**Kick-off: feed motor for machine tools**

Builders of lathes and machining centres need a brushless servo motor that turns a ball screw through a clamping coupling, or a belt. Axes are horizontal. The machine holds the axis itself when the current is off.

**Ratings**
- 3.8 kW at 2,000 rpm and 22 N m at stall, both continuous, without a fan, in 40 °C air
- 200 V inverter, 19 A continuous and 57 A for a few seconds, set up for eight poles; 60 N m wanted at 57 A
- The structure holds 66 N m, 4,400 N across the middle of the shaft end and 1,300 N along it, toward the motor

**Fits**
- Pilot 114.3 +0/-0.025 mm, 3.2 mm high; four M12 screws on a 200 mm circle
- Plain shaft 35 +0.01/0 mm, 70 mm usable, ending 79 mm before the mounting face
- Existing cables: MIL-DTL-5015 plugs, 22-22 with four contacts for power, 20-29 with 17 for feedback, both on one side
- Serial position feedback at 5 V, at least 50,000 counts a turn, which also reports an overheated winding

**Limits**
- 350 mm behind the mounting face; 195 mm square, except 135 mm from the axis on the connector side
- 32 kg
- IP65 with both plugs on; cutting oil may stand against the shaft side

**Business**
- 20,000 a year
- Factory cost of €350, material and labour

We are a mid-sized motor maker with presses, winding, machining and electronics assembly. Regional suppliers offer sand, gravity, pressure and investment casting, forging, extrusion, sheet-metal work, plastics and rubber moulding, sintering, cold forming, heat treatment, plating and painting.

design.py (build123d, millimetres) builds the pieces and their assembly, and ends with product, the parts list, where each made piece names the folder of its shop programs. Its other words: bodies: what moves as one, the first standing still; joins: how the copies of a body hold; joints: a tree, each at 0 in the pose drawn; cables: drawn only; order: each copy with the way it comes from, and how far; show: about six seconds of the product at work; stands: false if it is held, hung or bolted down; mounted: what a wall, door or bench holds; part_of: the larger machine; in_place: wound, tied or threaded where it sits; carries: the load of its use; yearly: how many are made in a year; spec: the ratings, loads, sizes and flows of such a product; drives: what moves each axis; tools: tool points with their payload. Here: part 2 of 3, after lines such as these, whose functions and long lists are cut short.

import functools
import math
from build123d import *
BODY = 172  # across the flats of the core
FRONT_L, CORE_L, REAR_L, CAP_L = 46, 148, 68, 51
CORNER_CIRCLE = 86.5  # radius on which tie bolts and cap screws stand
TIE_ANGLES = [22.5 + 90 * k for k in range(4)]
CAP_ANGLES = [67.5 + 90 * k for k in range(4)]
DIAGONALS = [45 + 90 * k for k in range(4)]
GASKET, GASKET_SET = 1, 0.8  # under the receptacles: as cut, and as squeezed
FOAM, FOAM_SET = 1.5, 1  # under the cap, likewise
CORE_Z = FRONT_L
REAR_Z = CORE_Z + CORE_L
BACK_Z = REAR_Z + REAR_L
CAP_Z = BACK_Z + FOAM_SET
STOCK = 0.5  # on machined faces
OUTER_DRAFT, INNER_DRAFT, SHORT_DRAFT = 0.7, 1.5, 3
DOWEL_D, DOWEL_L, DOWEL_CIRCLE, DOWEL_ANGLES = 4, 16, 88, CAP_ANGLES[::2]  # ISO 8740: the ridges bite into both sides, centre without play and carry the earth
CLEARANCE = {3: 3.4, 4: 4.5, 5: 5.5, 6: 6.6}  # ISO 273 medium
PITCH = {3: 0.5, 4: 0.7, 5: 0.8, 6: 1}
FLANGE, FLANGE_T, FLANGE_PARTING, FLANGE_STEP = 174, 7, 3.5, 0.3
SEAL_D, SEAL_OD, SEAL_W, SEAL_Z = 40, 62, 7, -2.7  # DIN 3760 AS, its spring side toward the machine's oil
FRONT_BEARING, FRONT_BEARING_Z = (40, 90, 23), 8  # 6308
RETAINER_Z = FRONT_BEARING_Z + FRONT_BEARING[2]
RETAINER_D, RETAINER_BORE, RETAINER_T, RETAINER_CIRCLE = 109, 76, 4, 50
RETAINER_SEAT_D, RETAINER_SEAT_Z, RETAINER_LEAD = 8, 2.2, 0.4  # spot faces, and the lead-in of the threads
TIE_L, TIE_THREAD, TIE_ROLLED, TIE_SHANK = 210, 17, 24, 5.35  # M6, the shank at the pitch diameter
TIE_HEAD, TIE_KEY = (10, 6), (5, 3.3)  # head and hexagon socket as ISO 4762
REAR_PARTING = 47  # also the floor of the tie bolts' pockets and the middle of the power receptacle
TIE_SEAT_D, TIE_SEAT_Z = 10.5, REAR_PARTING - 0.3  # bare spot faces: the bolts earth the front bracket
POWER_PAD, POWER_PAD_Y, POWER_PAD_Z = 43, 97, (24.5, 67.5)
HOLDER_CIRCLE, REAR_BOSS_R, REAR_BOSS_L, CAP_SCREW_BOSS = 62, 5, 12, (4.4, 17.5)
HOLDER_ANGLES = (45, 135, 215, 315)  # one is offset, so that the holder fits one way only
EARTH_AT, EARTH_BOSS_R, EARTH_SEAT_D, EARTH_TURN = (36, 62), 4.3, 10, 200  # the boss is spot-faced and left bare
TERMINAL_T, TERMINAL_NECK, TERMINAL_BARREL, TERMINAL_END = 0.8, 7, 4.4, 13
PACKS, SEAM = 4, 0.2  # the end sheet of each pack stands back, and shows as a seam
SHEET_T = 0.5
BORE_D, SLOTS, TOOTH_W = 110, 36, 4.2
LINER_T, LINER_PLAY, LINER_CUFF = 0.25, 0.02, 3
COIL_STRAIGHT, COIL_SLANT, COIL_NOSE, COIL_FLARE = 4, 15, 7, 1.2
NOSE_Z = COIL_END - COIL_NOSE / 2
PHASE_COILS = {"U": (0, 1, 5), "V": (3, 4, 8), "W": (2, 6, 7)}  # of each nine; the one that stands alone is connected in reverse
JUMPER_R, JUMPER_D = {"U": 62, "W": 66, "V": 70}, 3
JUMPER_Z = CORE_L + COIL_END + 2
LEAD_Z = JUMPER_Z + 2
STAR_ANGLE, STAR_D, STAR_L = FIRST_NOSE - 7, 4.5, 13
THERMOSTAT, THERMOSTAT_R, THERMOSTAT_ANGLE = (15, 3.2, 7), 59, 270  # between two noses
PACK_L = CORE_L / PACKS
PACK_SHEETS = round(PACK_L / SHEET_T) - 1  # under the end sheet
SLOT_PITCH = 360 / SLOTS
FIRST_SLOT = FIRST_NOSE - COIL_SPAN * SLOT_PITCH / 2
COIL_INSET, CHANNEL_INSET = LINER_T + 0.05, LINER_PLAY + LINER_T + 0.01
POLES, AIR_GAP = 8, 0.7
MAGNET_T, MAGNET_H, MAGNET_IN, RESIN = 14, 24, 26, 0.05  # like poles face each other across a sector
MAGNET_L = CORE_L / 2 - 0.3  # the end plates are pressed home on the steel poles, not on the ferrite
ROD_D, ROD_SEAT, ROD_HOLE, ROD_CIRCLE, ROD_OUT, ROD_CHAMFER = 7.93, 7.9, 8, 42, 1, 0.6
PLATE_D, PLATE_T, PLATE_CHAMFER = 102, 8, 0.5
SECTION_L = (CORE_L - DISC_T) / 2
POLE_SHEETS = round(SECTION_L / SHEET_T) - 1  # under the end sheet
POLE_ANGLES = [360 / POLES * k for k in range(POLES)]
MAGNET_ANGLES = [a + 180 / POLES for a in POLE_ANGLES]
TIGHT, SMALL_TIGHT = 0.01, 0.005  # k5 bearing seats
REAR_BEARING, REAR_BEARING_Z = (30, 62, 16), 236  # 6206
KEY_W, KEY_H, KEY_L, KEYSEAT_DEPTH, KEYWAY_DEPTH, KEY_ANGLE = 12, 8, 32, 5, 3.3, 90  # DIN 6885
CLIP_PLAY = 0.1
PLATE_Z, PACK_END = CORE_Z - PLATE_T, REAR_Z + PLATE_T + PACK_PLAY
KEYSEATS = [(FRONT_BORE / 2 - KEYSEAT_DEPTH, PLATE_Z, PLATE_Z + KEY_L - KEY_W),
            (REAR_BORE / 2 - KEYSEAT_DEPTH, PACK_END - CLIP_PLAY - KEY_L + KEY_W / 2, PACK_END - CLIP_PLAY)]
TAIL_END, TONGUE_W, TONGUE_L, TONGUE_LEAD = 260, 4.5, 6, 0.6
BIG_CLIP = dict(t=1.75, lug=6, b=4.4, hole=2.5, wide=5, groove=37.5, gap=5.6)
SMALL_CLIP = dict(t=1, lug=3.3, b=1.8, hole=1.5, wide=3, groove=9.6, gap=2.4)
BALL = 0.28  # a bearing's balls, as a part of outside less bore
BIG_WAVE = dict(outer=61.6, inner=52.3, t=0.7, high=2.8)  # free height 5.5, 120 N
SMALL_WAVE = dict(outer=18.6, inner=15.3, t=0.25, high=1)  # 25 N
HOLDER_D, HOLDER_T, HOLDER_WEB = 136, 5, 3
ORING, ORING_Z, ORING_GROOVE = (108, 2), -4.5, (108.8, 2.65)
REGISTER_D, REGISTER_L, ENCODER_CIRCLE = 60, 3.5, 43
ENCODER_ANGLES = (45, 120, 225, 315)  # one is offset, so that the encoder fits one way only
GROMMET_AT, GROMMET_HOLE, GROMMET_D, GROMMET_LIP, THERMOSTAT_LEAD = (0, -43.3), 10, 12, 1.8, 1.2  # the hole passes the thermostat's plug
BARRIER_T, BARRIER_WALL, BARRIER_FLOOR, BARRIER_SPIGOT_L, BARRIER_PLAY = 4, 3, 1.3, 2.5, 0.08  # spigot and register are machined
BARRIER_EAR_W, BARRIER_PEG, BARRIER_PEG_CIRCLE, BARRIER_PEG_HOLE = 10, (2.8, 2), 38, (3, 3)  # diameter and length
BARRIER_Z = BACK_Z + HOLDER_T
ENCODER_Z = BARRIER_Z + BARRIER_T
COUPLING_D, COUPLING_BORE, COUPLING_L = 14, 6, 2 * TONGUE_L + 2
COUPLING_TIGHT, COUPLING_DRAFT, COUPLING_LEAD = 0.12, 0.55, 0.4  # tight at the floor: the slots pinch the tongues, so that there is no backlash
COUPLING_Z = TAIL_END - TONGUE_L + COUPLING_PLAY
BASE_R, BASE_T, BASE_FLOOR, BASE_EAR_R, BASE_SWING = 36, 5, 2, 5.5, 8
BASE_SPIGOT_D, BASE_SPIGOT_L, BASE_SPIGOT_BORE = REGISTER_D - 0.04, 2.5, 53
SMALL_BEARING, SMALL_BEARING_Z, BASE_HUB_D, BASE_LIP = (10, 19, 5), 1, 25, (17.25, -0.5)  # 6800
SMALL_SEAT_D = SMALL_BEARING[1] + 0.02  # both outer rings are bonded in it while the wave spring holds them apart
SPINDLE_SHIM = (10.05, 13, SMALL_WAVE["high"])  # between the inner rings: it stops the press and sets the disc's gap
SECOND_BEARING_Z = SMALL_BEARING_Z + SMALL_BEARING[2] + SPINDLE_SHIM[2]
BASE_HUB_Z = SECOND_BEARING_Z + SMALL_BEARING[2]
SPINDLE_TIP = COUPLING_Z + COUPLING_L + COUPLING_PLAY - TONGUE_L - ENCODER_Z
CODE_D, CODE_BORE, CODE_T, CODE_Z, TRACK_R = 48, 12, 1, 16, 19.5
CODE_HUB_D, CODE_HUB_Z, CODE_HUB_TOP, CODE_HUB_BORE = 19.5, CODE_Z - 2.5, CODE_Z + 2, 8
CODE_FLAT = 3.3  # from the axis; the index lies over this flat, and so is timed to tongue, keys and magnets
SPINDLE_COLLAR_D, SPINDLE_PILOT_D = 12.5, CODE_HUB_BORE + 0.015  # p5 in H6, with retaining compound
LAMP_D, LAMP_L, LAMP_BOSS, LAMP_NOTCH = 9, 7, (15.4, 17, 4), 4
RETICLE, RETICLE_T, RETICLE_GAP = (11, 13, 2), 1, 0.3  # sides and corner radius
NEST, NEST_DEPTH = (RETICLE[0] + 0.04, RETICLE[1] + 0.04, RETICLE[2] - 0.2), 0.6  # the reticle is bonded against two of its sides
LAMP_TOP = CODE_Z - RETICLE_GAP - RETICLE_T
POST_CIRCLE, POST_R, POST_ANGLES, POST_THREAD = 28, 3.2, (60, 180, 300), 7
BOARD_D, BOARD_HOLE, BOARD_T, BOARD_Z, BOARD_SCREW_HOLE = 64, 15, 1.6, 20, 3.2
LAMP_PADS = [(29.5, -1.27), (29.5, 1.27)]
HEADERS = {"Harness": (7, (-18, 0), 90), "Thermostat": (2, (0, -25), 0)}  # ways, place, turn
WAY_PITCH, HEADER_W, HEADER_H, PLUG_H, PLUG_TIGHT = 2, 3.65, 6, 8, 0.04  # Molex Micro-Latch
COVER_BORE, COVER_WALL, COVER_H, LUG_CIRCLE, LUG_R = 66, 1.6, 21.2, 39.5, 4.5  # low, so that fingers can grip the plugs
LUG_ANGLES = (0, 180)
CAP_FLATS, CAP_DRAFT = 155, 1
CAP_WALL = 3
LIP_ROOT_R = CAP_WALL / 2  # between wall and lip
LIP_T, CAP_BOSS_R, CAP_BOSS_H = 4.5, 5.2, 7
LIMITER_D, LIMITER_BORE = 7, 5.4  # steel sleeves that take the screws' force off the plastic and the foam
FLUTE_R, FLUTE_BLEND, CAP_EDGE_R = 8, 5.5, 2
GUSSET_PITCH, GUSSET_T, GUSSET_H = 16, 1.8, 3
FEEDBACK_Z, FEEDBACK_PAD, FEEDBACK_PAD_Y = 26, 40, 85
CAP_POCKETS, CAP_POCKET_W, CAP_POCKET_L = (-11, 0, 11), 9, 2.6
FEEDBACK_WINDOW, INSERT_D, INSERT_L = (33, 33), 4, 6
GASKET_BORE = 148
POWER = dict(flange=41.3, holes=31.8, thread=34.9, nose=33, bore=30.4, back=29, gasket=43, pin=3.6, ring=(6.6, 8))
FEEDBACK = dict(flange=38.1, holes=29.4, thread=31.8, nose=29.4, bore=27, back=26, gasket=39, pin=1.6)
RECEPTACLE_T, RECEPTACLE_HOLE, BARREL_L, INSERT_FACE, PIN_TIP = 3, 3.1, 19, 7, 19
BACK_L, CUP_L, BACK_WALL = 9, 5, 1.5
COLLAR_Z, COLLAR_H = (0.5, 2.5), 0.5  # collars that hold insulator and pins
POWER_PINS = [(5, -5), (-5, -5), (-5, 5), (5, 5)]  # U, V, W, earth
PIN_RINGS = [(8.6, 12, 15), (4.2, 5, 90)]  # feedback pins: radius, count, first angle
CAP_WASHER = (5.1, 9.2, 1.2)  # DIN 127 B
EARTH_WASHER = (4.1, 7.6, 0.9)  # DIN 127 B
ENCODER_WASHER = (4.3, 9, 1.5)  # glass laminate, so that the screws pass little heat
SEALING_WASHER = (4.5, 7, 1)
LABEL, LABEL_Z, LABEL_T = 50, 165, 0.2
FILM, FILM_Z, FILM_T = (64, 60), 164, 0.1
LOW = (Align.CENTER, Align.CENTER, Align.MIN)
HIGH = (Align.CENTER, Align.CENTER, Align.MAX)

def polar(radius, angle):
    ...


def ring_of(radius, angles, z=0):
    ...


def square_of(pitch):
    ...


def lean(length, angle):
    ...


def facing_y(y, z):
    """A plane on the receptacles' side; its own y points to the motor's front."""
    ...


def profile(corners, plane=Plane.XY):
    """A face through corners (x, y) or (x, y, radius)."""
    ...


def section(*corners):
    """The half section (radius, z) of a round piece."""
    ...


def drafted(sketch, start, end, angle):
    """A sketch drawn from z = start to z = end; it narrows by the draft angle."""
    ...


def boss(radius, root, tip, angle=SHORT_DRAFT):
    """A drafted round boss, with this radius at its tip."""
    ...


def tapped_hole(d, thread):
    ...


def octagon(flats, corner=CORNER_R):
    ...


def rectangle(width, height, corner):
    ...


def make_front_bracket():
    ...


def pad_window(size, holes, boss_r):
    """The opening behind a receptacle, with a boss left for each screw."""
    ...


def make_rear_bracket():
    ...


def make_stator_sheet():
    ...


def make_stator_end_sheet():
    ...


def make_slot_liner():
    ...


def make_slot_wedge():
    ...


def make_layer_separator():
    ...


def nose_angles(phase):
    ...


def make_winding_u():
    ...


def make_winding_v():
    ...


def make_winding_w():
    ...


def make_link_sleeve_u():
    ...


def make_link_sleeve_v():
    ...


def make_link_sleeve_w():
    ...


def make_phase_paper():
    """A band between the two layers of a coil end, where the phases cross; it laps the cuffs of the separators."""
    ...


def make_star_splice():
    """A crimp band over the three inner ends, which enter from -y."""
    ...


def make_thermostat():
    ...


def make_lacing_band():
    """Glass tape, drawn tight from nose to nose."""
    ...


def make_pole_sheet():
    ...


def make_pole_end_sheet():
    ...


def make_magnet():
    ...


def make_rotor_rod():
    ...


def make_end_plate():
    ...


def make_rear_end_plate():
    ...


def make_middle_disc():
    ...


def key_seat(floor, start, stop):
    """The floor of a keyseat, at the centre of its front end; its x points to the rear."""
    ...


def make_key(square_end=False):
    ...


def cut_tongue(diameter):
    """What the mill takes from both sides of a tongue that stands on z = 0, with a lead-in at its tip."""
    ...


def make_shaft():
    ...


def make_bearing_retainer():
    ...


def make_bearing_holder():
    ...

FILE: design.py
def make_heat_barrier(stock=0):
    """A ring between holder and encoder: its spigot enters the holder's register, and its bore takes the encoder's spigot."""
    spigot, register, outer = (REGISTER_D - BARRIER_PLAY) / 2, (BASE_SPIGOT_D + BARRIER_PLAY) / 2, REGISTER_D / 2 + BARRIER_WALL
    bore, tip = spigot - BARRIER_WALL + 0.5, ENCODER_CIRCLE + BARRIER_EAR_W / 2
    with BuildSketch() as outline:
        Circle(outer)
        with Locations(*[Rot(0, 0, a) * Pos(tip / 2, 0) for a in ENCODER_ANGLES]):
            RectangleRounded(tip, BARRIER_EAR_W, 3)
        fillet([v for v in outline.vertices() if abs(math.hypot(v.X, v.Y) - outer) < 0.01], 2)
    with BuildPart() as barrier:
        add(drafted(outline.sketch, 0, BARRIER_T, 1))
        revolve(section((0, 0), (0, -BARRIER_SPIGOT_L), (spigot - 0.4, -BARRIER_SPIGOT_L), (spigot + stock, 0.4 + stock - BARRIER_SPIGOT_L),
                        (spigot + stock, 0)), Axis.Z)
        revolve(section((0, -BARRIER_SPIGOT_L), (bore + 0.1, -BARRIER_SPIGOT_L), (bore, BARRIER_FLOOR), (register - stock, BARRIER_FLOOR),
                        (register - stock, BARRIER_T - 0.4 - stock), (register + 0.4, BARRIER_T), (0, BARRIER_T)), Axis.Z, mode=Mode.SUBTRACT)
        with Locations(*ring_of(ENCODER_CIRCLE, ENCODER_ANGLES)):
            add(boss(CLEARANCE[4] / 2, 0, BARRIER_T, 1), mode=Mode.SUBTRACT)
        with Locations(*ring_of(BARRIER_PEG_CIRCLE, ENCODER_ANGLES[:1])):
            add(boss(BARRIER_PEG[0] / 2 - 0.1, 0, -BARRIER_PEG[1]))
    return barrier.part


def make_coupling():
    """Cross-slot coupling: one slot takes the motor's tongue, the other the encoder's."""
    waist, half = COUPLING_L / 2, (TONGUE_W - COUPLING_TIGHT) / 2
    mouth = half + lean(TONGUE_L - COUPLING_LEAD, COUPLING_DRAFT)
    flank = [(mouth + COUPLING_LEAD, 0), (mouth, COUPLING_LEAD), (half, TONGUE_L)]
    slot = flank + [(-x, z) for x, z in flank[::-1]]
    with BuildPart() as coupling:
        revolve(section((COUPLING_BORE / 2 + 0.1, 0), (COUPLING_D / 2 - 0.1, 0), (COUPLING_D / 2, waist), (COUPLING_D / 2 - 0.1, COUPLING_L),
                        (COUPLING_BORE / 2 + 0.1, COUPLING_L), (COUPLING_BORE / 2, waist)), Axis.Z)
        extrude(profile(slot, Plane.YZ), COUPLING_D, both=True, mode=Mode.SUBTRACT)
        extrude(profile([(x, COUPLING_L - z) for x, z in slot], Plane.XZ), COUPLING_D, both=True, mode=Mode.SUBTRACT)
    return coupling.part


def base_slot():
    """Keys, tongues and the hub's flat time the disc to the magnets; the slots trim what is left before the encoder is tightened."""
    with BuildSketch() as slot:
        SlotArc(Edge.make_circle(ENCODER_CIRCLE, start_angle=-BASE_SWING / 2, end_angle=BASE_SWING / 2), CLEARANCE[4] + 0.6)
    return slot.sketch


@functools.cache
def base_casting():
    hub, ring, spigot = BASE_HUB_D / 2, BASE_SPIGOT_BORE / 2, BASE_SPIGOT_D / 2 + STOCK
    seat, front, rim = SMALL_BEARING[1] / 2 - STOCK, -BASE_SPIGOT_L, LAMP_TOP + NEST_DEPTH
    with BuildSketch() as outline:
        Circle(BASE_R)
        with Locations(*[Rot(0, 0, a) * Pos(ENCODER_CIRCLE - 6, 0) for a in ENCODER_ANGLES]):
            RectangleRounded(2 * (BASE_EAR_R + 6), 2 * BASE_EAR_R + 6, BASE_EAR_R - 1)
        with Locations(*[Rot(0, 0, a) * Pos(LUG_CIRCLE - 5, 0) for a in LUG_ANGLES]):
            SlotCenterToCenter(10, 2 * LUG_R + 0.6)
        fillet([v for v in outline.vertices() if abs(math.hypot(v.X, v.Y) - BASE_R) < 0.01], 2)
    with BuildPart() as casting:
        add(drafted(outline.sketch, -STOCK, BASE_T, SHORT_DRAFT))
        add(boss(spigot, 0, front))
        revolve(section((0, front), (ring, front), (ring - 0.4, BASE_FLOOR, 1), (hub + 0.2, BASE_FLOOR, 1), (hub, BASE_LIP[1]), (0, BASE_LIP[1])), Axis.Z, mode=Mode.SUBTRACT)
        add(boss(hub - 0.2, BASE_T - 1, BASE_HUB_Z))
        with Locations((hub + 0.5, 0)):
            add(drafted(rectangle(6, 8, 1), BASE_T - 1, BASE_HUB_Z, SHORT_DRAFT))  # web to the lamp's boss
        with Locations(*ring_of(POST_CIRCLE, POST_ANGLES)):
            add(boss(POST_R, BASE_T - 1, BOARD_Z + STOCK, INNER_DRAFT))
        with Locations((TRACK_R, 0)):
            add(drafted(rectangle(*LAMP_BOSS), BASE_T - 1, rim, INNER_DRAFT))
            add(boss(LAMP_D / 2 + 0.05, rim, LAMP_TOP - LAMP_L), mode=Mode.SUBTRACT)
        with Locations((TRACK_R + LAMP_BOSS[0] / 2, 0)):
            add(drafted(rectangle(LAMP_D, LAMP_NOTCH + 0.8, 1), rim, LAMP_TOP - LAMP_L, SHORT_DRAFT), mode=Mode.SUBTRACT)
        revolve(section((0, BASE_LIP[1]), (BASE_LIP[0] / 2 - STOCK - 0.1, BASE_LIP[1]), (BASE_LIP[0] / 2 - STOCK, SMALL_BEARING_Z + STOCK), (seat - 0.4, SMALL_BEARING_Z + STOCK),
                        (seat + 0.2, BASE_HUB_Z), (0, BASE_HUB_Z)), Axis.Z, mode=Mode.SUBTRACT)
        with Locations(*[Rot(0, 0, a) for a in ENCODER_ANGLES]):
            add(drafted(base_slot(), BASE_T, -STOCK, SHORT_DRAFT), mode=Mode.SUBTRACT)
    return casting.part


def make_encoder_base():
    spigot, seat, lip = BASE_SPIGOT_D / 2, SMALL_SEAT_D / 2, BASE_LIP[0] / 2
    with BuildPart() as base:
        add(base_casting())
        split(bisect_by=Plane.XY.offset(BOARD_Z), keep=Keep.BOTTOM)
        revolve(section((spigot, 0), (60, 0), (60, -5), (spigot, -5)), Axis.Z, mode=Mode.SUBTRACT)
        revolve(section((0, -5), (lip, -5), (lip, SMALL_BEARING_Z), (seat, SMALL_BEARING_Z), (seat, BASE_HUB_Z - 0.3), (seat + 0.3, BASE_HUB_Z), (0, BASE_HUB_Z)), Axis.Z, mode=Mode.SUBTRACT)
        with BuildSketch(Plane.XY.offset(LAMP_TOP)):
            with Locations((TRACK_R, 0)):
                RectangleRounded(*NEST)
        extrude(amount=2 * NEST_DEPTH, mode=Mode.SUBTRACT)
        with Locations(*ring_of(POST_CIRCLE, POST_ANGLES, BOARD_Z)):
            add(tapped_hole(3, POST_THREAD), mode=Mode.SUBTRACT)
        with Locations(*ring_of(LUG_CIRCLE, LUG_ANGLES)):
            Hole(3 / 2)
    return base.part


def make_encoder_shaft():
    journal, collar, pilot = (SMALL_BEARING[0] + SMALL_TIGHT) / 2, SPINDLE_COLLAR_D / 2, SPINDLE_PILOT_D / 2
    groove, clip_z = SMALL_CLIP["groove"] / 2, SMALL_BEARING_Z - SMALL_CLIP["t"] - CLIP_PLAY
    with BuildPart() as shaft:
        revolve(section((0, SPINDLE_TIP), (journal - 0.4, SPINDLE_TIP), (journal, SPINDLE_TIP + 0.4), (journal, clip_z), (groove, clip_z), (groove, SMALL_BEARING_Z),
                        (journal, SMALL_BEARING_Z), (journal, BASE_HUB_Z), (collar, BASE_HUB_Z), (collar, CODE_HUB_Z), (pilot, CODE_HUB_Z),
                        (pilot, CODE_HUB_TOP - 0.4), (pilot - 0.4, CODE_HUB_TOP), (0, CODE_HUB_TOP)), Axis.Z)
        with Locations(Location((0, 0, SPINDLE_TIP + TONGUE_L), (180, 0, 90))):
            add(cut_tongue(SMALL_BEARING[0]), mode=Mode.SUBTRACT)
        with Locations((CODE_FLAT, 0, CODE_HUB_Z)):
            Box(pilot, 2 * pilot, CODE_HUB_TOP - CODE_HUB_Z, align=(Align.MIN, Align.CENTER, Align.MIN), mode=Mode.SUBTRACT)
    return shaft.part


def make_code_hub():
    """The disc comes bonded on this hub, centred on the bore and with its index over the flat."""
    flange, pilot = CODE_HUB_D / 2, CODE_BORE / 2 - RESIN
    with BuildPart() as hub:
        revolve(section((0, CODE_HUB_Z), (flange, CODE_HUB_Z), (flange, CODE_Z), (pilot, CODE_Z), (pilot, CODE_HUB_TOP), (0, CODE_HUB_TOP)), Axis.Z)
        with BuildSketch(Plane.XY.offset(CODE_HUB_Z)):
            Circle(CODE_HUB_BORE / 2)
            split(bisect_by=Plane.YZ.offset(CODE_FLAT + 0.01), keep=Keep.BOTTOM)
        extrude(amount=CODE_HUB_TOP - CODE_HUB_Z, mode=Mode.SUBTRACT)
        chamfer(hub.faces().sort_by(Axis.Z)[0].inner_wires()[0].edges(), 0.3)
    return hub.part


def make_code_disc():
    with BuildPart() as disc:
        Cylinder(CODE_D / 2, CODE_T, align=LOW)
        Hole(CODE_BORE / 2)
    return disc.part


def make_reticle():
    with BuildPart() as reticle:
        extrude(rectangle(*RETICLE), RETICLE_T)
    return reticle.part


def make_lamp():
    with BuildPart() as lamp:
        Cylinder(LAMP_D / 2, LAMP_L - 0.3, align=LOW)
        fillet(lamp.edges().group_by(Axis.Z)[-1], 2.5)
        with Locations(*[(LAMP_D / 2, y, 1.5) for _, y in LAMP_PADS]):
            Box(5, 0.6, 0.6)  # solder lugs
    return lamp.part


def make_encoder_board():
    with BuildPart() as board:
        Cylinder(BOARD_D / 2, BOARD_T, align=LOW)
        Hole(BOARD_HOLE / 2)
        with Locations(*ring_of(POST_CIRCLE, POST_ANGLES)):
            Hole(BOARD_SCREW_HOLE / 2)
    return board.part


def header_length(ways):
    return WAY_PITCH * (ways + 1)


def make_header(ways):
    with BuildPart() as header:
        Box(header_length(ways), HEADER_W, HEADER_H, align=LOW)
        with Locations((0, 0, 1.2)):
            Box(header_length(ways) - 1, HEADER_W - 1, HEADER_H, align=LOW, mode=Mode.SUBTRACT)
        with Locations((0, HEADER_W / 2, 2.5)):
            Box(WAY_PITCH * (ways - 1), 2, HEADER_H, align=LOW, mode=Mode.SUBTRACT)  # keyway
    return header.part


def make_plug(ways):
    with BuildPart() as plug:
        with Locations((0, 0, 1.2)):
            Box(header_length(ways) - 1 + PLUG_TIGHT, HEADER_W - 1 + PLUG_TIGHT, PLUG_H - 1.2, align=LOW)
        with Locations((0, HEADER_W / 2 - 0.5, 2.6)):
            Box(WAY_PITCH * (ways - 1) - 0.1, 1, PLUG_H - 2.6, align=LOW)  # key
        with Locations((0, 0, PLUG_H)):
            Box(header_length(ways) + 1, HEADER_W, 1, align=HIGH)  # grip
    return plug.part


def cover_room():
    with BuildPart() as room:
        revolve(section((0, 0), (COVER_BORE / 2, 0), (COVER_BORE / 2 - 0.4, COVER_H - COVER_WALL, 1), (0, COVER_H - COVER_WALL)), Axis.Z)
    return room.part


def make_encoder_cover():
    outer = COVER_BORE / 2 + COVER_WALL
    with BuildPart() as cover:
        revolve(section((0, 0), (outer, 0), (outer - 0.4, COVER_H, 3), (0, COVER_H)), Axis.Z)
        with Locations(*[Rot(0, 0, a) * Pos(LUG_CIRCLE - 5, 0) for a in LUG_ANGLES]):
            add(drafted(rectangle(10 + 2 * LUG_R, 2 * LUG_R, LUG_R - 0.5), 0, COVER_WALL, 2))
        add(cover_room(), mode=Mode.SUBTRACT)
        with Locations(*ring_of(LUG_CIRCLE, LUG_ANGLES)):
            Hole(CLEARANCE[3] / 2)
        for ways, at, turn in HEADERS.values():
            with Locations(Location((*at, 0), (0, 0, turn))):
                add(drafted(rectangle(header_length(ways) + 1.2, HEADER_W + 1.2, 0.8), COVER_H, COVER_H - COVER_WALL - 1, 2), mode=Mode.SUBTRACT)
    return cover.part


def cap_outline(inset):
    """The cap's octagon, with a flute behind each screw boss."""
    with BuildSketch() as outline:
        RegularPolygon(CAP_FLATS / 2 - inset, 8, major_radius=False, rotation=22.5)
        with PolarLocations(CORNER_CIRCLE, 8, 22.5):
            Circle(FLUTE_R + inset, mode=Mode.SUBTRACT)
        fillet(outline.vertices(), FLUTE_BLEND - inset)
    return outline.sketch


@functools.cache
def cap_room():
    with BuildPart() as room:
        add(drafted(cap_outline(CAP_WALL), 0, CAP_L - CAP_WALL, CAP_DRAFT))
        fillet(room.edges().group_by(Axis.Z)[-1], 1.2)
    return room.part


def gusset():
    root = CAP_FLATS / 2 - 1
    with BuildPart() as rib:
        for z, reach, thick in ((LIP_T, BODY / 2 - 1.5, GUSSET_T), (LIP_T + GUSSET_H, root + 0.5, GUSSET_T - 0.4)):
            with BuildSketch(Plane.XY.offset(z)):
                with Locations((root, 0)):
                    Rectangle(reach - root, thick, align=(Align.MIN, Align.CENTER))
        loft()
    return rib.part


def cap_pad_outline(inset=0):
    """In the pad's own plane."""
    half, front = FEEDBACK_PAD / 2 - inset, FEEDBACK_Z - LIP_T + 1
    return profile([(half + 0.4, front), (-half - 0.4, front), (-half + 0.3, -half - 0.5, 4 - inset), (half - 0.3, -half - 0.5, 4 - inset)])


def make_cap():
    pad = facing_y(FEEDBACK_PAD_Y, FEEDBACK_Z)
    pad_h = FEEDBACK_PAD_Y - CAP_FLATS / 2
    with BuildPart() as cap:
        add(drafted(cap_outline(0), 0, CAP_L, CAP_DRAFT))
        fillet(cap.edges().group_by(Axis.Z)[-1], CAP_EDGE_R)
        add(drafted(octagon(BODY), 0, LIP_T, 2))
        fillet(cap.edges(Select.NEW), LIP_ROOT_R)
        with Locations(*ring_of(CORNER_CIRCLE, TIE_ANGLES + CAP_ANGLES)):
            add(boss(CAP_BOSS_R, LIP_T - 1, CAP_BOSS_H, 2))
        with Locations(*ring_of(CORNER_CIRCLE, TIE_ANGLES)):
            add(boss(CLEARANCE[5] / 2, CAP_BOSS_H, 0, 0.6), mode=Mode.SUBTRACT)
        with Locations(*ring_of(CORNER_CIRCLE, CAP_ANGLES)):
            Cylinder(LIMITER_D / 2, CAP_BOSS_H, align=LOW, mode=Mode.SUBTRACT)
        with Locations(*[Rot(0, 0, 135 + 45 * k) * Pos(0, GUSSET_PITCH * n) for k in range(7) for n in (-1, 0, 1)]):
            add(gusset())
        extrude(pad * cap_pad_outline(), pad_h + 2, dir=(0, -1, 0))
        add(cap_room(), mode=Mode.SUBTRACT)
        with Locations(pad):
            add(drafted(pad_window(FEEDBACK_WINDOW, FEEDBACK["holes"], INSERT_D), 0, -pad_h - CAP_WALL - 2, 1), mode=Mode.SUBTRACT)
            with Locations(*square_of(FEEDBACK["holes"])):
                Cylinder(INSERT_D / 2, INSERT_L + 1.5, align=HIGH, mode=Mode.SUBTRACT)
            with Locations(*[(x, FEEDBACK_Z - LIP_T - CAP_POCKET_L / 2) for x in CAP_POCKETS]):
                add(drafted(rectangle(CAP_POCKET_W, CAP_POCKET_L, 0.6), 0, -pad_h, 1), mode=Mode.SUBTRACT)
    return cap.part


def make_cap_gasket():
    with BuildPart() as gasket:
        with BuildSketch():
            add(octagon(BODY - 0.2))
            Circle(GASKET_BORE / 2, mode=Mode.SUBTRACT)
            with Locations(*ring_of(CORNER_CIRCLE, TIE_ANGLES)):
                Circle(CLEARANCE[5] / 2, mode=Mode.SUBTRACT)
            with PolarLocations(CORNER_CIRCLE + LIMITER_D / 2, 4, CAP_ANGLES[0]):
                SlotCenterToCenter(LIMITER_D, LIMITER_D, mode=Mode.SUBTRACT)
        extrude(amount=FOAM)
    return gasket.part


def make_limiter():
    with BuildPart() as sleeve:
        Cylinder(LIMITER_D / 2, CAP_BOSS_H + FOAM_SET, align=LOW)
        chamfer(sleeve.edges().group_by(Axis.Z)[0], 0.3)
        Hole(LIMITER_BORE / 2)
        Box(LIMITER_D, 0.4, CAP_BOSS_H + FOAM_SET, align=(Align.MAX, Align.CENTER, Align.MIN), mode=Mode.SUBTRACT)
    return sleeve.part


def make_receptacle_gasket(size):
    with BuildPart() as gasket:
        with BuildSketch():
            RectangleRounded(size["gasket"], size["gasket"], 4)
            Circle(size["back"] / 2 + 0.5, mode=Mode.SUBTRACT)
            with Locations(*square_of(size["holes"])):
                Circle(CLEARANCE[3] / 2, mode=Mode.SUBTRACT)
        extrude(amount=GASKET)
    return gasket.part


def make_power_gasket():
    return make_receptacle_gasket(POWER)


def make_feedback_gasket():
    return make_receptacle_gasket(FEEDBACK)


def collared(radius):
    """The side of an insulator or a pin, from the back of the receptacle to the insulator's face."""
    low, high = COLLAR_Z
    return [(radius, -BACK_L), (radius, low), (radius + COLLAR_H, low), (radius + COLLAR_H, high), (radius, high), (radius, INSERT_FACE)]


def make_receptacle_shell(size):
    top, thread, nose, bore, back = RECEPTACLE_T + BARREL_L, size["thread"] / 2, size["nose"] / 2, size["bore"] / 2, size["back"] / 2
    with BuildPart() as shell:
        with BuildSketch():
            RectangleRounded(size["flange"], size["flange"], 4)
            with Locations(*square_of(size["holes"])):
                Circle(RECEPTACLE_HOLE / 2, mode=Mode.SUBTRACT)
        extrude(amount=RECEPTACLE_T)
        fillet(shell.faces().sort_by(Axis.Z)[-1].outer_wire().edges(), 0.6)
        revolve(section((0, -BACK_L), (back, -BACK_L), (back, 1), (thread - 0.8, 1), (thread - 0.8, RECEPTACLE_T + 1.5), (thread, RECEPTACLE_T + 2.3),
                        (thread, top - 2), (nose, top), (0, top)), Axis.Z)
        revolve(section((0, -BACK_L), *collared(back - BACK_WALL), (bore, INSERT_FACE), (bore, top - 0.4), (bore + 0.4, top), (0, top)), Axis.Z, mode=Mode.SUBTRACT)
        with Locations((0, -bore, INSERT_FACE)):
            Box(2, 2.4, top - INSERT_FACE - 1.5, align=LOW)  # polarising key
    return shell.part


def make_receptacle_insert(size, pins):
    with BuildPart() as insert:
        revolve(section((0, -BACK_L), *collared(size["back"] / 2 - BACK_WALL), (0, INSERT_FACE)), Axis.Z)
        with Locations(*pins):
            add(make_receptacle_pin(size), mode=Mode.SUBTRACT)
        if "ring" in size:
            with BuildSketch(Plane.XY.offset(INSERT_FACE)):
                with Locations(*pins):
                    Circle(size["ring"][1] / 2)
                    Circle(size["ring"][0] / 2, mode=Mode.SUBTRACT)
            extrude(amount=COLLAR_H)  # a bead round each pin
    return insert.part


def make_receptacle_pin(size):
    r = size["pin"] / 2
    with BuildPart() as pin:
        revolve(section((0, -BACK_L - 1), (0.7 * r, -BACK_L - 1), (0.7 * r, -BACK_L - CUP_L), (r, -BACK_L - CUP_L), *collared(r)[1:-1], (r, PIN_TIP, 0.85 * r), (0, PIN_TIP)), Axis.Z)
    return pin.part


def make_rating_plate():
    with BuildPart() as plate:
        extrude(rectangle(LABEL, LABEL, 1), LABEL_T)
    return plate.part


def make_plate_film():
    with BuildPart() as film:
        extrude(rectangle(*FILM, 1), FILM_T)
    return film.part


def make_tie_bolt():
    shank, head, high, end = TIE_SHANK / 2, TIE_HEAD[0] / 2, TIE_HEAD[1], TIE_ROLLED - TIE_L
    with BuildPart() as bolt:
        revolve(section((0, -TIE_L), (shank - 0.4, -TIE_L), (6 / 2, 0.7 - TIE_L), (6 / 2, end), (shank, end), (shank, 0, 0.4), (head, 0, 0.3), (head, high, 0.6), (0, high)), Axis.Z)
        with BuildSketch(Plane.XY.offset(high)):
            RegularPolygon(TIE_KEY[0] / 2, 6, major_radius=False)
        extrude(amount=-TIE_KEY[1], mode=Mode.SUBTRACT)
    return bolt.part


def make_socket_screw(d, length):
    """ISO 4762."""
    head, key = {4: (7, 3), 5: (8.5, 4)}[d]
    with BuildPart() as screw:
        revolve(section((0, -length), (0.38 * d, -length), (d / 2, 0.12 * d - length), (d / 2, 0), (head / 2, 0), (head / 2, 0.9 * d), (head / 2 - 0.1 * d, d), (0, d)), Axis.Z)
        with BuildSketch(Plane.XY.offset(d)):
            RegularPolygon(key / 2, 6, major_radius=False)
        extrude(amount=-0.55 * d, mode=Mode.SUBTRACT)
    return screw.part


def make_pan_screw(d, length):
    """ISO 7045."""
    head, high = {3: (5.6, 2.4), 4: (8, 3.1)}[d]
    with BuildPart() as screw:
        revolve(section((0, -length), (0.38 * d, -length), (d / 2, 0.12 * d - length), (d / 2, 0), (head / 2, 0), (head / 2, high, 0.55 * high), (0, high)), Axis.Z)
        for plane in (Plane.XZ, Plane.YZ):
            extrude(profile([(-0.52 * d, high), (-0.2 * d, 0.3 * high), (0.2 * d, 0.3 * high), (0.52 * d, high)], plane), 0.11 * d, both=True, mode=Mode.SUBTRACT)
    return screw.part


def make_washer(bore, outside, thickness):
    with BuildPart() as washer:
        Cylinder(outside / 2, thickness, align=LOW)
        Hole(bore / 2)
    return washer.part


def make_spring_washer(bore, outside, thickness):
    with BuildPart() as washer:
        add(make_washer(bore, outside, thickness))
        with Locations(Location((outside / 2, 0, thickness / 2), (30, 0, 0))):
            Box(outside / 2, 0.3, 4 * thickness, mode=Mode.SUBTRACT)
    return washer.part


def make_dowel():
    with BuildPart() as dowel:
        Cylinder(DOWEL_D / 2, DOWEL_L, align=LOW)
        chamfer(dowel.edges().filter_by(GeomType.CIRCLE), 0.5)
    return dowel.part


def make_threaded_insert():
    with BuildPart() as insert:
        Cylinder(INSERT_D / 2, INSERT_L, align=HIGH)
        Hole(3 / 2)
    return insert.part


def make_inner_ring(bore, outside, width):
    rim, edge = bore / 2 + 0.16 * (outside - bore), (outside - bore) / 40
    with BuildPart() as ring:
        revolve(section((bore / 2, 0, edge), (rim, 0), (rim, width), (bore / 2, width, edge)), Axis.Z)
        with Locations((0, 0, width / 2)):
            Torus((bore + outside) / 4, BALL * (outside - bore) / 2 + 0.02, mode=Mode.SUBTRACT)  # raceway
    return ring.part


def make_outer_ring(bore, outside, width):
    lip, rim, edge = bore / 2 + 0.16 * (outside - bore) + 0.05, outside / 2 - 0.12 * (outside - bore), (outside - bore) / 40
    with BuildPart() as ring:
        revolve(section((lip, 0.4), (rim, 0.4), (rim, 0), (outside / 2, 0, edge), (outside / 2, width, edge), (rim, width), (rim, width - 0.4), (lip, width - 0.4)), Axis.Z)
        with Locations((0, 0, width / 2)):
            Torus((bore + outside) / 4, BALL * (outside - bore) / 2)
    return ring.part


def make_shaft_seal():
    r, h, w = SEAL_D / 2, (SEAL_OD - SEAL_D) / 2, SEAL_W
    ring = [(0.93, 0), (1, 0.1), (1, 0.9), (0.93, 1), (0.76, 1), (0.72, 0.95), (0.72, 0.28)]
    lips = [(0.3, 0.28), (0.25, 0.42), (0.3, 0.56), (0.4, 0.6), (0.4, 0.72), (0.36, 0.88), (0.3, 0.95), (0.23, 0.95), (0, 0.72), (0.205, 0.28), (0.21, 0.18), (0, 0.1), (0, 0.04), (0.22, 0)]
    with BuildPart() as seal:
        revolve(section(*[(r + a * h, b * w) for a, b in ring], *[(r + a * w, b * w) for a, b in lips]), Axis.Z)
    return seal.part


def make_circlip(t, lug, b, hole, wide, groove, gap):
    inner, across = groove / 2, gap / 2 + wide / 2
    with BuildPart() as ring:
        with BuildSketch() as flat:
            with Locations((0, 0.2 * b)):
                Circle(inner + 0.8 * b)
            with Locations((-across, -0.6 * inner), (across, -0.6 * inner)):
                Rectangle(wide, inner + lug, align=(Align.CENTER, Align.MAX))
            Circle(inner + lug, mode=Mode.INTERSECT)
            Circle(inner, mode=Mode.SUBTRACT)
            Rectangle(gap, inner + 2 * lug, align=(Align.CENTER, Align.MAX), mode=Mode.SUBTRACT)
            fillet(flat.vertices(), 0.15 * b)
            down = math.sqrt((inner + lug - hole) ** 2 - across**2)
            with Locations((-across, -down), (across, -down)):
                Circle(hole / 2, mode=Mode.SUBTRACT)
        extrude(amount=t)
    return ring.part


def make_wave_spring(outer, inner, t, high):
    turns, wave = [math.radians(10 * i) for i in range(36)], (high - t) / 2
    rims = [Edge.make_spline([(d / 2 * math.cos(a), d / 2 * math.sin(a), wave + wave * math.cos(3 * a)) for a in turns], periodic=True) for d in (inner, outer)]
    with BuildPart() as spring:
        extrude(Face.make_surface_from_curves(*rims), amount=t, dir=(0, 0, 1))
    return spring.part


def make_o_ring():
    with BuildPart() as ring:
        Torus((ORING[0] + ORING[1]) / 2, ORING[1] / 2)
    return ring.part


def make_grommet():
    neck, lip, under = GROMMET_HOLE / 2, GROMMET_D / 2, -HOLDER_WEB - GROMMET_LIP
    with BuildPart() as grommet:
        revolve(section((0, under), (neck - 0.5, under), (lip, -HOLDER_WEB - 0.4), (lip, -HOLDER_WEB), (neck, -HOLDER_WEB), (neck, 0), (lip, 0), (lip, GROMMET_LIP, 0.8), (0, GROMMET_LIP)), Axis.Z)
        with GridLocations(WAY_PITCH, 0, 2, 1):
            Hole(THERMOSTAT_LEAD / 2)
        with Locations((-WAY_PITCH / 2, 0)):
            Box(GROMMET_D, 0.05, GROMMET_D, align=(Align.MIN, Align.CENTER, Align.CENTER), mode=Mode.SUBTRACT)  # the slit takes the leads with their plug on
    return grommet.part

def make_ring_terminal():
    with BuildPart() as terminal:
        with BuildSketch():
            Circle(8.5 / 2)
            Rectangle(TERMINAL_NECK + 1, 3.4, align=(Align.MIN, Align.CENTER))
            Circle(4.3 / 2, mode=Mode.SUBTRACT)
        extrude(amount=TERMINAL_T)
        with BuildSketch(Plane.YZ.offset(TERMINAL_NECK)):
            with Locations((0, TERMINAL_BARREL / 2)):
                Circle(TERMINAL_BARREL / 2)
                Circle(TERMINAL_BARREL / 2 - TERMINAL_T - 0.05, mode=Mode.SUBTRACT)
        extrude(amount=TERMINAL_END - TERMINAL_NECK)
    return terminal.part


MOTOR = Plane(origin=(0, 0, FLANGE / 2), x_dir=(0, 0, 1), z_dir=(1, 0, 0)).location
FLIP = Rot(180, 0, 0)
POWER_SEAT = facing_y(POWER_PAD_Y + GASKET_SET, REAR_Z + REAR_PARTING).location
FEEDBACK_SEAT = facing_y(FEEDBACK_PAD_Y + GASKET_SET, CAP_Z + FEEDBACK_Z).location
UNDER = Pos(0, 0, -(GASKET + GASKET_SET) / 2)
EARTH_SEAT = Location((*EARTH_AT, BACK_Z - REAR_BOSS_L), (0, 0, EARTH_TURN)) * FLIP
STAR_SEAT = Rot(0, 0, STAR_ANGLE) * Pos(JUMPER_R["W"], 0, CORE_Z + JUMPER_Z)
THERMOSTAT_SEAT = Rot(0, 0, THERMOSTAT_ANGLE) * Pos(THERMOSTAT_R, -TOOTH_W / 2 - COIL_INSET - polar(COIL_FLARE, SLOT_PITCH / 2)[1], REAR_Z + NOSE_Z + 0.2)
LAMP_SEAT = Pos(TRACK_R, 0, ENCODER_Z + LAMP_TOP - LAMP_L)
HEADER_SEATS = {name: Location((*where, ENCODER_Z + BOARD_Z + BOARD_T), (0, 0, turn)) for name, (_, where, turn) in HEADERS.items()}
FEEDBACK_PINS = [polar(radius, first + 360 / count * k) for radius, count, first in PIN_RINGS for k in range(count)]
SLOT_ANGLES = [FIRST_SLOT + SLOT_PITCH * k for k in range(SLOTS)]
PACK_STARTS, SECTION_STARTS = [CORE_Z + p * PACK_L for p in range(PACKS)], [CORE_Z, REAR_Z - SECTION_L]
SMALL_BEARINGS = [ENCODER_Z + SMALL_BEARING_Z, ENCODER_Z + SECOND_BEARING_Z]


def at(z, angle=0, radius=0):
    return MOTOR * Rot(0, 0, angle) * Pos(radius, 0, z)


if __name__ == "__main__":
    stator_sheet, slot_liner, slot_wedge, pole_sheet = make_stator_sheet(), make_slot_liner(), make_slot_wedge(), make_pole_sheet()
    stator_end_sheet, pole_end_sheet = make_stator_end_sheet(), make_pole_end_sheet()
    layer_separator, phase_paper, lacing_band = make_layer_separator(), make_phase_paper(), make_lacing_band()
    magnet, rotor_rod, shaft_circlip, dowel = make_magnet(), make_rotor_rod(), make_circlip(**BIG_CLIP), make_dowel()
    power_pin, feedback_pin, threaded_insert = make_receptacle_pin(POWER), make_receptacle_pin(FEEDBACK), make_threaded_insert()
    tie_bolt, cap_screw, holder_screw = make_tie_bolt(), make_socket_screw(5, 20), make_socket_screw(5, 16)
    retainer_screw, encoder_screw, limiter = make_socket_screw(4, 35), make_socket_screw(4, 20), make_limiter()
    cap_washer, encoder_washer, sealing_washer = make_spring_washer(*CAP_WASHER), make_washer(*ENCODER_WASHER), make_washer(*SEALING_WASHER)
    receptacle_screw, small_screw = make_pan_screw(3, 10), make_pan_screw(3, 6)
    assembly = Compound(children=[
        at(0) * make_front_bracket(),  # Front bracket-1
        *[at(z + k * SHEET_T) * stator_sheet for z in PACK_STARTS for k in range(PACK_SHEETS)],  # Stator sheet
        *[at(z + PACK_L - SHEET_T) * stator_end_sheet for z in PACK_STARTS],  # Stator end sheet
        *[at(CORE_Z - LINER_CUFF, a) * slot_liner for a in SLOT_ANGLES],  # Slot liner
        *[at(CORE_Z - LINER_CUFF, a) * slot_wedge for a in SLOT_ANGLES],  # Slot wedge
        *[at(CORE_Z - LINER_CUFF, a) * layer_separator for a in SLOT_ANGLES],  # Layer separator
        at(CORE_Z) * make_winding_u(),  # Winding U-1
        at(CORE_Z) * make_winding_v(),  # Winding V-1
        at(CORE_Z) * make_winding_w(),  # Winding W-1
        *[place * phase_paper for place in (at(CORE_Z) * FLIP, at(REAR_Z))],  # Phase paper
        at(CORE_Z) * make_link_sleeve_u(),  # Link sleeve U-1
        at(CORE_Z) * make_link_sleeve_v(),  # Link sleeve V-1
        at(CORE_Z) * make_link_sleeve_w(),  # Link sleeve W-1
        MOTOR * STAR_SEAT * make_star_splice(),  # Star splice-1
        MOTOR * THERMOSTAT_SEAT * make_thermostat(),  # Thermostat-1
        *[at(z) * lacing_band for z in (CORE_Z - NOSE_Z, REAR_Z + NOSE_Z)],  # Lacing band
        at(REAR_Z) * make_rear_bracket(),  # Rear bracket-1
        *[at(z - DOWEL_L / 2, a, DOWEL_CIRCLE) * dowel for z in (*PACK_STARTS, REAR_Z) for a in DOWEL_ANGLES],  # Dowel
        *[at(REAR_Z + TIE_SEAT_Z, a, CORNER_CIRCLE) * tie_bolt for a in TIE_ANGLES],  # Tie bolt
        MOTOR * EARTH_SEAT * make_ring_terminal(),  # Earth terminal-1
        MOTOR * EARTH_SEAT * Pos(0, 0, TERMINAL_T) * make_spring_washer(*EARTH_WASHER),  # Earth washer-1
        MOTOR * EARTH_SEAT * Pos(0, 0, TERMINAL_T + EARTH_WASHER[2]) * make_pan_screw(4, 8),  # Earth screw-1
        at(0) * make_shaft(),  # Shaft-1
        MOTOR * key_seat(*KEYSEATS[0]) * make_key(),  # Key-1
        MOTOR * key_seat(*KEYSEATS[1]) * make_key(square_end=True),  # Rear key-1
        at(PLATE_Z, KEY_ANGLE) * make_end_plate(),  # End plate-1
        at(REAR_Z, KEY_ANGLE) * make_rear_end_plate(),  # Rear end plate-1
        *[at(PLATE_Z - ROD_OUT, a, ROD_CIRCLE) * rotor_rod for a in POLE_ANGLES],  # Rotor rod
        *[at(z + k * SHEET_T, a) * pole_sheet for z in SECTION_STARTS for a in POLE_ANGLES for k in range(POLE_SHEETS)],  # Pole sheet
        *[at(z + SECTION_L - SHEET_T, a) * pole_end_sheet for z in SECTION_STARTS for a in POLE_ANGLES],  # Pole end sheet
        at(CORE_Z + SECTION_L, KEY_ANGLE) * make_middle_disc(),  # Middle disc-1
        *[at(z, a, MAGNET_IN) * magnet for z in (CORE_Z, REAR_Z - MAGNET_L) for a in MAGNET_ANGLES],  # Magnet
        at(FRONT_BEARING_Z) * make_inner_ring(*FRONT_BEARING),  # Front bearing inner-1
        at(FRONT_BEARING_Z) * make_outer_ring(*FRONT_BEARING),  # Front bearing outer-1
        *[at(z) * shaft_circlip for z in (FRONT_BEARING_Z - BIG_CLIP["t"], PACK_END)],  # Shaft circlip
        at(RETAINER_Z) * make_bearing_retainer(),  # Bearing retainer-1
        *[at(RETAINER_SEAT_Z, a, RETAINER_CIRCLE) * FLIP * sealing_washer for a in DIAGONALS],  # Sealing washer
        *[at(RETAINER_SEAT_Z - SEALING_WASHER[2], a, RETAINER_CIRCLE) * FLIP * retainer_screw for a in DIAGONALS],  # Retainer screw
        at(SEAL_Z + SEAL_W) * FLIP * make_shaft_seal(),  # Shaft seal-1
        at(REAR_BEARING_Z) * make_inner_ring(*REAR_BEARING),  # Rear bearing inner-1
        at(REAR_BEARING_Z) * make_outer_ring(*REAR_BEARING),  # Rear bearing outer-1
        at(REAR_BEARING_Z + REAR_BEARING[2]) * make_wave_spring(**BIG_WAVE),  # Wave spring-1
        at(BACK_Z) * make_bearing_holder(),  # Bearing holder-1
        at(BACK_Z + ORING_Z) * make_o_ring(),  # Holder O-ring-1
        MOTOR * Pos(*GROMMET_AT, BARRIER_Z) * make_grommet(),  # Grommet-1
        *[at(BARRIER_Z, a, HOLDER_CIRCLE) * holder_screw for a in HOLDER_ANGLES],  # Holder screw
        at(BARRIER_Z) * make_heat_barrier(),  # Heat barrier-1
        at(COUPLING_Z) * make_coupling(),  # Coupling-1
        at(ENCODER_Z) * make_encoder_base(),  # Encoder base-1
        at(ENCODER_Z) * make_encoder_shaft(),  # Encoder shaft-1
        *[at(z) * make_inner_ring(*SMALL_BEARING) for z in SMALL_BEARINGS],  # Encoder bearing inner
        *[at(z) * make_outer_ring(*SMALL_BEARING) for z in SMALL_BEARINGS],  # Encoder bearing outer
        at(SMALL_BEARINGS[0] + SMALL_BEARING[2]) * make_wave_spring(**SMALL_WAVE),  # Encoder wave spring-1
        at(SMALL_BEARINGS[0] + SMALL_BEARING[2]) * make_washer(*SPINDLE_SHIM),  # Encoder shim-1
        at(SMALL_BEARINGS[0] - SMALL_CLIP["t"]) * make_circlip(**SMALL_CLIP),  # Encoder circlip-1
        at(ENCODER_Z) * make_code_hub(),  # Code hub-1
        at(ENCODER_Z + CODE_Z) * make_code_disc(),  # Code disc-1
        MOTOR * LAMP_SEAT * make_lamp(),  # Encoder lamp-1
        at(ENCODER_Z + LAMP_TOP, 0, TRACK_R) * make_reticle(),  # Reticle-1
        at(ENCODER_Z + BOARD_Z) * make_encoder_board(),  # Encoder board-1
        *[at(ENCODER_Z + BOARD_Z + BOARD_T, a, POST_CIRCLE) * small_screw for a in POST_ANGLES],  # Board screw
        MOTOR * HEADER_SEATS["Harness"] * make_header(HEADERS["Harness"][0]),  # Harness socket-1
        MOTOR * HEADER_SEATS["Harness"] * make_plug(HEADERS["Harness"][0]),  # Harness plug-1
        MOTOR * HEADER_SEATS["Thermostat"] * make_header(HEADERS["Thermostat"][0]),  # Thermostat socket-1
        MOTOR * HEADER_SEATS["Thermostat"] * make_plug(HEADERS["Thermostat"][0]),  # Thermostat plug-1
        at(ENCODER_Z + BASE_T) * make_encoder_cover(),  # Encoder cover-1
        *[at(ENCODER_Z + BASE_T + COVER_WALL, a, LUG_CIRCLE) * small_screw for a in LUG_ANGLES],  # Cover screw
        *[at(ENCODER_Z + BASE_T, a, ENCODER_CIRCLE) * encoder_washer for a in ENCODER_ANGLES],  # Encoder washer
        *[at(ENCODER_Z + BASE_T + ENCODER_WASHER[2], a, ENCODER_CIRCLE) * encoder_screw for a in ENCODER_ANGLES],  # Encoder screw
        at(CAP_Z - FOAM) * make_cap_gasket(),  # Cap gasket-1
        at(CAP_Z) * make_cap(),  # Cap-1
        *[at(BACK_Z, a, CORNER_CIRCLE) * limiter for a in CAP_ANGLES],  # Limiter
        *[at(CAP_Z + CAP_BOSS_H, a, CORNER_CIRCLE) * cap_washer for a in CAP_ANGLES],  # Cap washer
        *[at(CAP_Z + CAP_BOSS_H + CAP_WASHER[2], a, CORNER_CIRCLE) * cap_screw for a in CAP_ANGLES],  # Cap screw
        *[MOTOR * FEEDBACK_SEAT * Pos(*p, -GASKET_SET) * threaded_insert for p in square_of(FEEDBACK["holes"])],  # Threaded insert
        MOTOR * POWER_SEAT * UNDER * make_power_gasket(),  # Power gasket-1
        MOTOR * POWER_SEAT * make_receptacle_shell(POWER),  # Power receptacle-1
        MOTOR * POWER_SEAT * make_receptacle_insert(POWER, POWER_PINS),  # Power insulator-1
        *[MOTOR * POWER_SEAT * Pos(*p) * power_pin for p in POWER_PINS],  # Power pin
        MOTOR * FEEDBACK_SEAT * UNDER * make_feedback_gasket(),  # Feedback gasket-1
        MOTOR * FEEDBACK_SEAT * make_receptacle_shell(FEEDBACK),  # Feedback receptacle-1
        MOTOR * FEEDBACK_SEAT * make_receptacle_insert(FEEDBACK, FEEDBACK_PINS),  # Feedback insulator-1
        *[MOTOR * FEEDBACK_SEAT * Pos(*p) * feedback_pin for p in FEEDBACK_PINS],  # Feedback pin
        *[MOTOR * seat * Pos(*p, RECEPTACLE_T) * receptacle_screw for seat, size in ((POWER_SEAT, POWER), (FEEDBACK_SEAT, FEEDBACK)) for p in square_of(size["holes"])],  # Receptacle screw
        MOTOR * facing_y(BODY / 2, LABEL_Z).location * make_rating_plate(),  # Rating plate-1
        MOTOR * facing_y(BODY / 2 + LABEL_T, FILM_Z).location * make_plate_film(),  # Plate film-1
    ])


def copies(name, last, first=1):
    return [f"{name}-{k}" for k in range(first, last + 1)]


def way(x, y, z):
    """A direction in the motor's frame, as it lies in the product's."""
    return [z, -y, x]


def point(x, y, z):
    return [z, -y, x + FLANGE / 2]


def on(seat, x=0, y=0, z=0):
    return tuple((seat * Pos(x, y, z)).position)


def wire(d, finish, *stations):
    return {"d": d, "finish": finish, "through": [["frame", point(*p), way(*heading)] for p, heading in stations]}


def put(names, side, travel):
    return {"put": [names] if isinstance(names, str) else names, "from": side, "travel": travel}


def made(folder, material, finish, **more):
    return {"folder": folder, "material": material, "finish": finish, **more}


def bought(name, material, finish, grams, **more):
    return {"bought": name, "material": material, "finish": finish, "grams": grams, **more}


def thread(male, d, start, length):
    return {"male": male, "d": d, "pitch": PITCH[d], "from": list(start), "to": [*start[:2], start[2] + length]}


def phase_of(k):
    return next(f"Winding {phase}-1" for phase, coils in PHASE_COILS.items() if k % 9 in coils)


def packs_of(name, count, sheets):
    """The copies in each pack, up to its end sheet."""
    return [[*copies(f"{name} sheet", sheets * (p + 1), sheets * p + 1), f"{name} end sheet-{p + 1}"] for p in range(count)]


def stack(name, sheets):
    """A pack, as the die presses it together."""
    return {"group": name, "steps": [{"put": [sheets[0]]}, *[put(sheet, REAR, 2) for sheet in sheets[1:]]]}


def dowels(joint):
    """The pair in a joint of the core; the joint at the front bracket is 0."""
    return copies("Dowel", 2 * joint + 2, 2 * joint + 1)


def pole_section(s):
    """Eight poles, each threaded on its rod."""
    poles = [stack(f"pole {k + 1}", POLE_PACKS[k]) for k in range(s * POLES, (s + 1) * POLES)]
    return [*poles, *[put("@" + pole["group"], REAR, (2 - s) * CORE_L / 2 + PLATE_T + ROD_OUT + 1) for pole in poles]]


def harness_wire(k, pin, finish):
    """From one way of the plug, round a loop that lets the cap be lifted, to a solder cup."""
    across = WAY_PITCH * (k - (HEADERS["Harness"][0] - 1) / 2)
    x, y, z = on(HEADER_SEATS["Harness"], across, 0, PLUG_H)
    cup = on(FEEDBACK_SEAT, *FEEDBACK_PINS[pin], -BACK_L - CUP_L)
    return wire(1.1, finish, ((x, y, z), (0, 0, 1)), ((x - 8, y, z + 7), (-1, 0, 0)), ((-58 + across, 22, z - 4), (0, 1, -0.4)),
                ((-34, 46 - across, cup[2] / 2 + z / 2 - 8), (1, 0, 0)), ((cup[0], cup[1] - 6, cup[2]), (0, 1, 0)), (cup, (0, 1, 0)))


def thermostat_wire(side):
    x, y = GROMMET_AT[0] + side * WAY_PITCH / 2, GROMMET_AT[1]
    plug = on(HEADER_SEATS["Thermostat"], side * WAY_PITCH / 2, 0, PLUG_H)
    return wire(THERMOSTAT_LEAD, "white plastic", (on(THERMOSTAT_SEAT, 0, THERMOSTAT[1] / 2 + side * 0.8), (0, 1, 0)), ((x, y, BACK_Z - 30), (0, 0, 1)), ((x, y, BACK_Z - 8), (0, 0, 1)),
                ((x, y, BARRIER_Z + 5), (0, 0, 1)), ((x, y, plug[2] - 2), (0, 0, 1)), ((x, (y + plug[1]) / 2, plug[2] + 7), (0, 1, 0)), (plug, (0, 0, -1)))


def lamp_wire(x, y, finish):
    lug = on(LAMP_SEAT, LAMP_D / 2 + 2.5, y, 1.5)
    return wire(0.7, finish, (lug, (1, 0, 0)), ((x, y, lug[2] + 3), (0, 0, 1)), ((x, y, ENCODER_Z + BOARD_Z), (0, 0, 1)))


def power_lead(pin, finish, start, heading, *bow):
    """A silicone lead to a solder cup. Its bow lets the cups just clear the pad for soldering; it is 20 mm or more too short to reach the rotor."""
    cup = on(POWER_SEAT, *POWER_PINS[pin], -BACK_L - CUP_L)
    points = [start, *bow, cup]
    headings = [tuple((Vector(after) - Vector(before)).normalized()) for before, after in zip(points, points[2:])]
    return wire(2.8, finish, *zip(points, [heading, *headings, (0, 1, 0)]))


def phase_lead(pin, phase, finish, *bow):
    return power_lead(pin, finish, (*polar(JUMPER_R[phase], nose_angles(phase)[0]), CORE_Z + LEAD_Z), (0, 0, 1), *bow)


FRONT, REAR, OUT = way(0, 0, -1), way(0, 0, 1), way(0, 1, 0)
BLACK = "#17181a paint"
WIRE = "enamelled copper wire 1.0 mm, grade 2, class F, for one phase of 84 turns, 19 A"
POWER_UNIT = "box receptacle MS3102A22-22P, waterproof type, 4 pins, 46 A, 500 V"
FEEDBACK_UNIT = "box receptacle MS3102A20-29P, waterproof type, 17 pins, 13 A"
FRONT_UNIT = "deep groove ball bearing 6308-2RS, 40 x 90 x 23"
REAR_UNIT = "deep groove ball bearing 6206-2RS, 30 x 62 x 16"
CODE_UNIT = "chrome-on-glass code disc 48 x 1 on a hub with an 8 H6 D bore, 2048 lines, index and two pole tracks"
SLEEVING = "acrylic-coated glass sleeving 3 mm, class F"
STATOR_PACKS, POLE_PACKS = packs_of("Stator", PACKS, PACK_SHEETS), packs_of("Pole", 2 * POLES, POLE_SHEETS)
END_PLATES = ["End plate-1", "Rear end plate-1"]

product = {
    "name": "AC servo motor, 3.8 kW, 22 N m, 2000 rpm",
    "yearly": 20000,
    "pieces": {
        "Front bracket": made("front_bracket", "aluminium A380", BLACK, threads=[thread(False, 6, p, -TIE_THREAD) for p in ring_of(CORNER_CIRCLE, TIE_ANGLES, FRONT_L)]),
        "Rear bracket": made("rear_bracket", "aluminium A380", BLACK),
        "Tie bolt": made("tie_bolt", "bolt steel 23MnB4", "blackened steel", threads=[thread(True, 6, (0, 0, -TIE_L), TIE_ROLLED)]),
        "Stator sheet": made("stator_sheet", "electrical steel M400-50A", BLACK, inside="steel"),  # the edges are painted with the whole motor
        "Stator end sheet": made("stator_end_sheet", "electrical steel M400-50A", BLACK, inside="steel"),
        "Slot liner": made("slot_liner", "PET", "white plastic", flexible=True),
        "Slot wedge": made("slot_wedge", "PET", "#d9c9a0 plastic", flexible=True),
        "Layer separator": made("layer_separator", "PET", "white plastic", flexible=True),
        "Shaft": made("shaft", "steel C45", "steel"),
        "End plate": made("end_plate", "stainless steel 304", "stainless steel"),
        "Rear end plate": made("rear_end_plate", "stainless steel 304", "stainless steel"),
        "Middle disc": made("middle_disc", "stainless steel 304", "stainless steel"),
        "Rotor rod": made("rotor_rod", "steel C45", "steel"),
        "Pole sheet": made("pole_sheet", "electrical steel M400-50A", "steel"),
        "Pole end sheet": made("pole_end_sheet", "electrical steel M400-50A", "steel"),
        "Bearing retainer": made("bearing_retainer", "structural steel S355", "zinc steel"),
        "Bearing holder": made("bearing_holder", "aluminium A380", "aluminium"),
        "Heat barrier": made("heat_barrier", "PPS-GF40", "#4a3c2c plastic"),
        "Coupling": made("coupling", "PPSU", "#c8963c plastic"),
        "Encoder base": made("encoder_base", "aluminium A380", "aluminium"),
        "Encoder shaft": made("encoder_shaft", "stainless steel 303", "stainless steel"),
        "Encoder board": made("encoder_board", "FR4", "green"),
        "Encoder cover": made("encoder_cover", "PBT-GF30 V0", "black plastic"),
        "Cap": made("cap", "PBT-GF30 V0", "#ee3a44 plastic"),
        "Cap gasket": made("cap_gasket", "foam", "black rubber"),  # closed-cell nitrile, self-adhesive toward the cap
        "Power gasket": made("power_gasket", "rubber NBR", "black rubber"),
        "Feedback gasket": made("feedback_gasket", "rubber NBR", "black rubber"),
        "Rating plate": made("rating_plate", "PET", "#f0e010 plastic"),
        "Plate film": made("plate_film", "PET", "clear"),
        # only the wire is bought: the coils are wound here
        "Winding U": bought(WIRE, "copper", "copper", 1300),
        "Winding V": bought(WIRE, "copper", "copper", 1300),
        "Winding W": bought(WIRE, "copper", "copper", 1300),
        "Phase paper": bought("aramid paper tape 18 x 0.18, class H", "paper", "#efe6c8 fabric", 1.3, flexible=True),
        "Link sleeve U": bought(SLEEVING, "fabric", "#d8b060 fabric", 2, flexible=True),
        "Link sleeve V": bought(SLEEVING, "fabric", "#d8b060 fabric", 2, flexible=True),
        "Link sleeve W": bought(SLEEVING, "fabric", "#d8b060 fabric", 2, flexible=True),
        "Star splice": bought("crimp splice band for three 4 mm2 magnet wires", "copper, tinned", "tin", 1.2),  # taped over and varnished
        "Thermostat": bought("insulated bimetal winding thermostat, opens at 140 C, 2.5 A, 15 x 7 x 3.2", "steel", "#d8d2c0 plastic", 1),
        "Lacing band": bought("woven glass lacing tape 6 mm, class F", "fabric", "#e6dcc0 fabric", 1.5),
        "Magnet": bought("ferrite block magnet 73.7 x 24 x 14, Y30H-2, ground +0/-0.1, magnetised across", "ferrite", "dark grey", 121),
        "Key": bought("round-ended parallel key DIN6885 A 12 x 8 x 32, steel C45", "steel C45", "bright steel", 22),
        "Rear key": bought("parallel key with one square end DIN6885 AB 12 x 8 x 32, steel C45", "steel C45", "bright steel", 23),
        "Front bearing inner": bought(FRONT_UNIT, "bearing steel", "steel", 190),
        "Front bearing outer": bought(FRONT_UNIT, "bearing steel", "steel", 445),
        "Rear bearing inner": bought(REAR_UNIT, "bearing steel", "steel", 60),
        "Rear bearing outer": bought(REAR_UNIT, "bearing steel", "steel", 140),
        "Encoder bearing inner": {"bought": "BEARING 6800"},
        "Encoder bearing outer": {"bought": "BEARING 6800"},
        "Shaft circlip": bought("shaft circlip DIN 471 40 x 1.75, groove 37.5 x 1.85", "spring steel", "blackened spring steel", 6),
        "Encoder circlip": bought("shaft circlip DIN 471 10 x 1, groove 9.6 x 1.1", "spring steel", "blackened spring steel", 0.4),
        "Wave spring": bought("wave spring washer for bearing 6206, 61.6 x 52.3 x 0.7, 120 N", "spring steel", "bright steel", 4.6),
        "Encoder wave spring": bought("wave spring washer for bearing 626, 18.6 x 15.3 x 0.25, 25 N", "spring steel", "bright steel", 0.2, flexible=True),
        "Encoder shim": bought("ground shim ring 10 x 13 x 1, steel", "steel", "bright steel", 0.4),
        "Shaft seal": bought("rotary shaft seal 40 x 62 x 7, type AS, nbr", "rubber", "black rubber", 27),
        "Holder O-ring": {"bought": "ORING 108x2"},
        "Grommet": bought("slit silicone sealing grommet for two 1.2 mm leads, 10 mm hole, 3 mm panel", "silicone", "black rubber", 0.7, flexible=True),
        "Code disc": bought(CODE_UNIT, "glass", "clear", 4.2),
        "Code hub": bought(CODE_UNIT, "stainless steel", "stainless steel", 6),
        "Reticle": bought("chrome-on-glass reticle 11 x 13 x 1, edges ground to its pattern, four phases, index and two pole windows", "glass", "clear", 0.4),
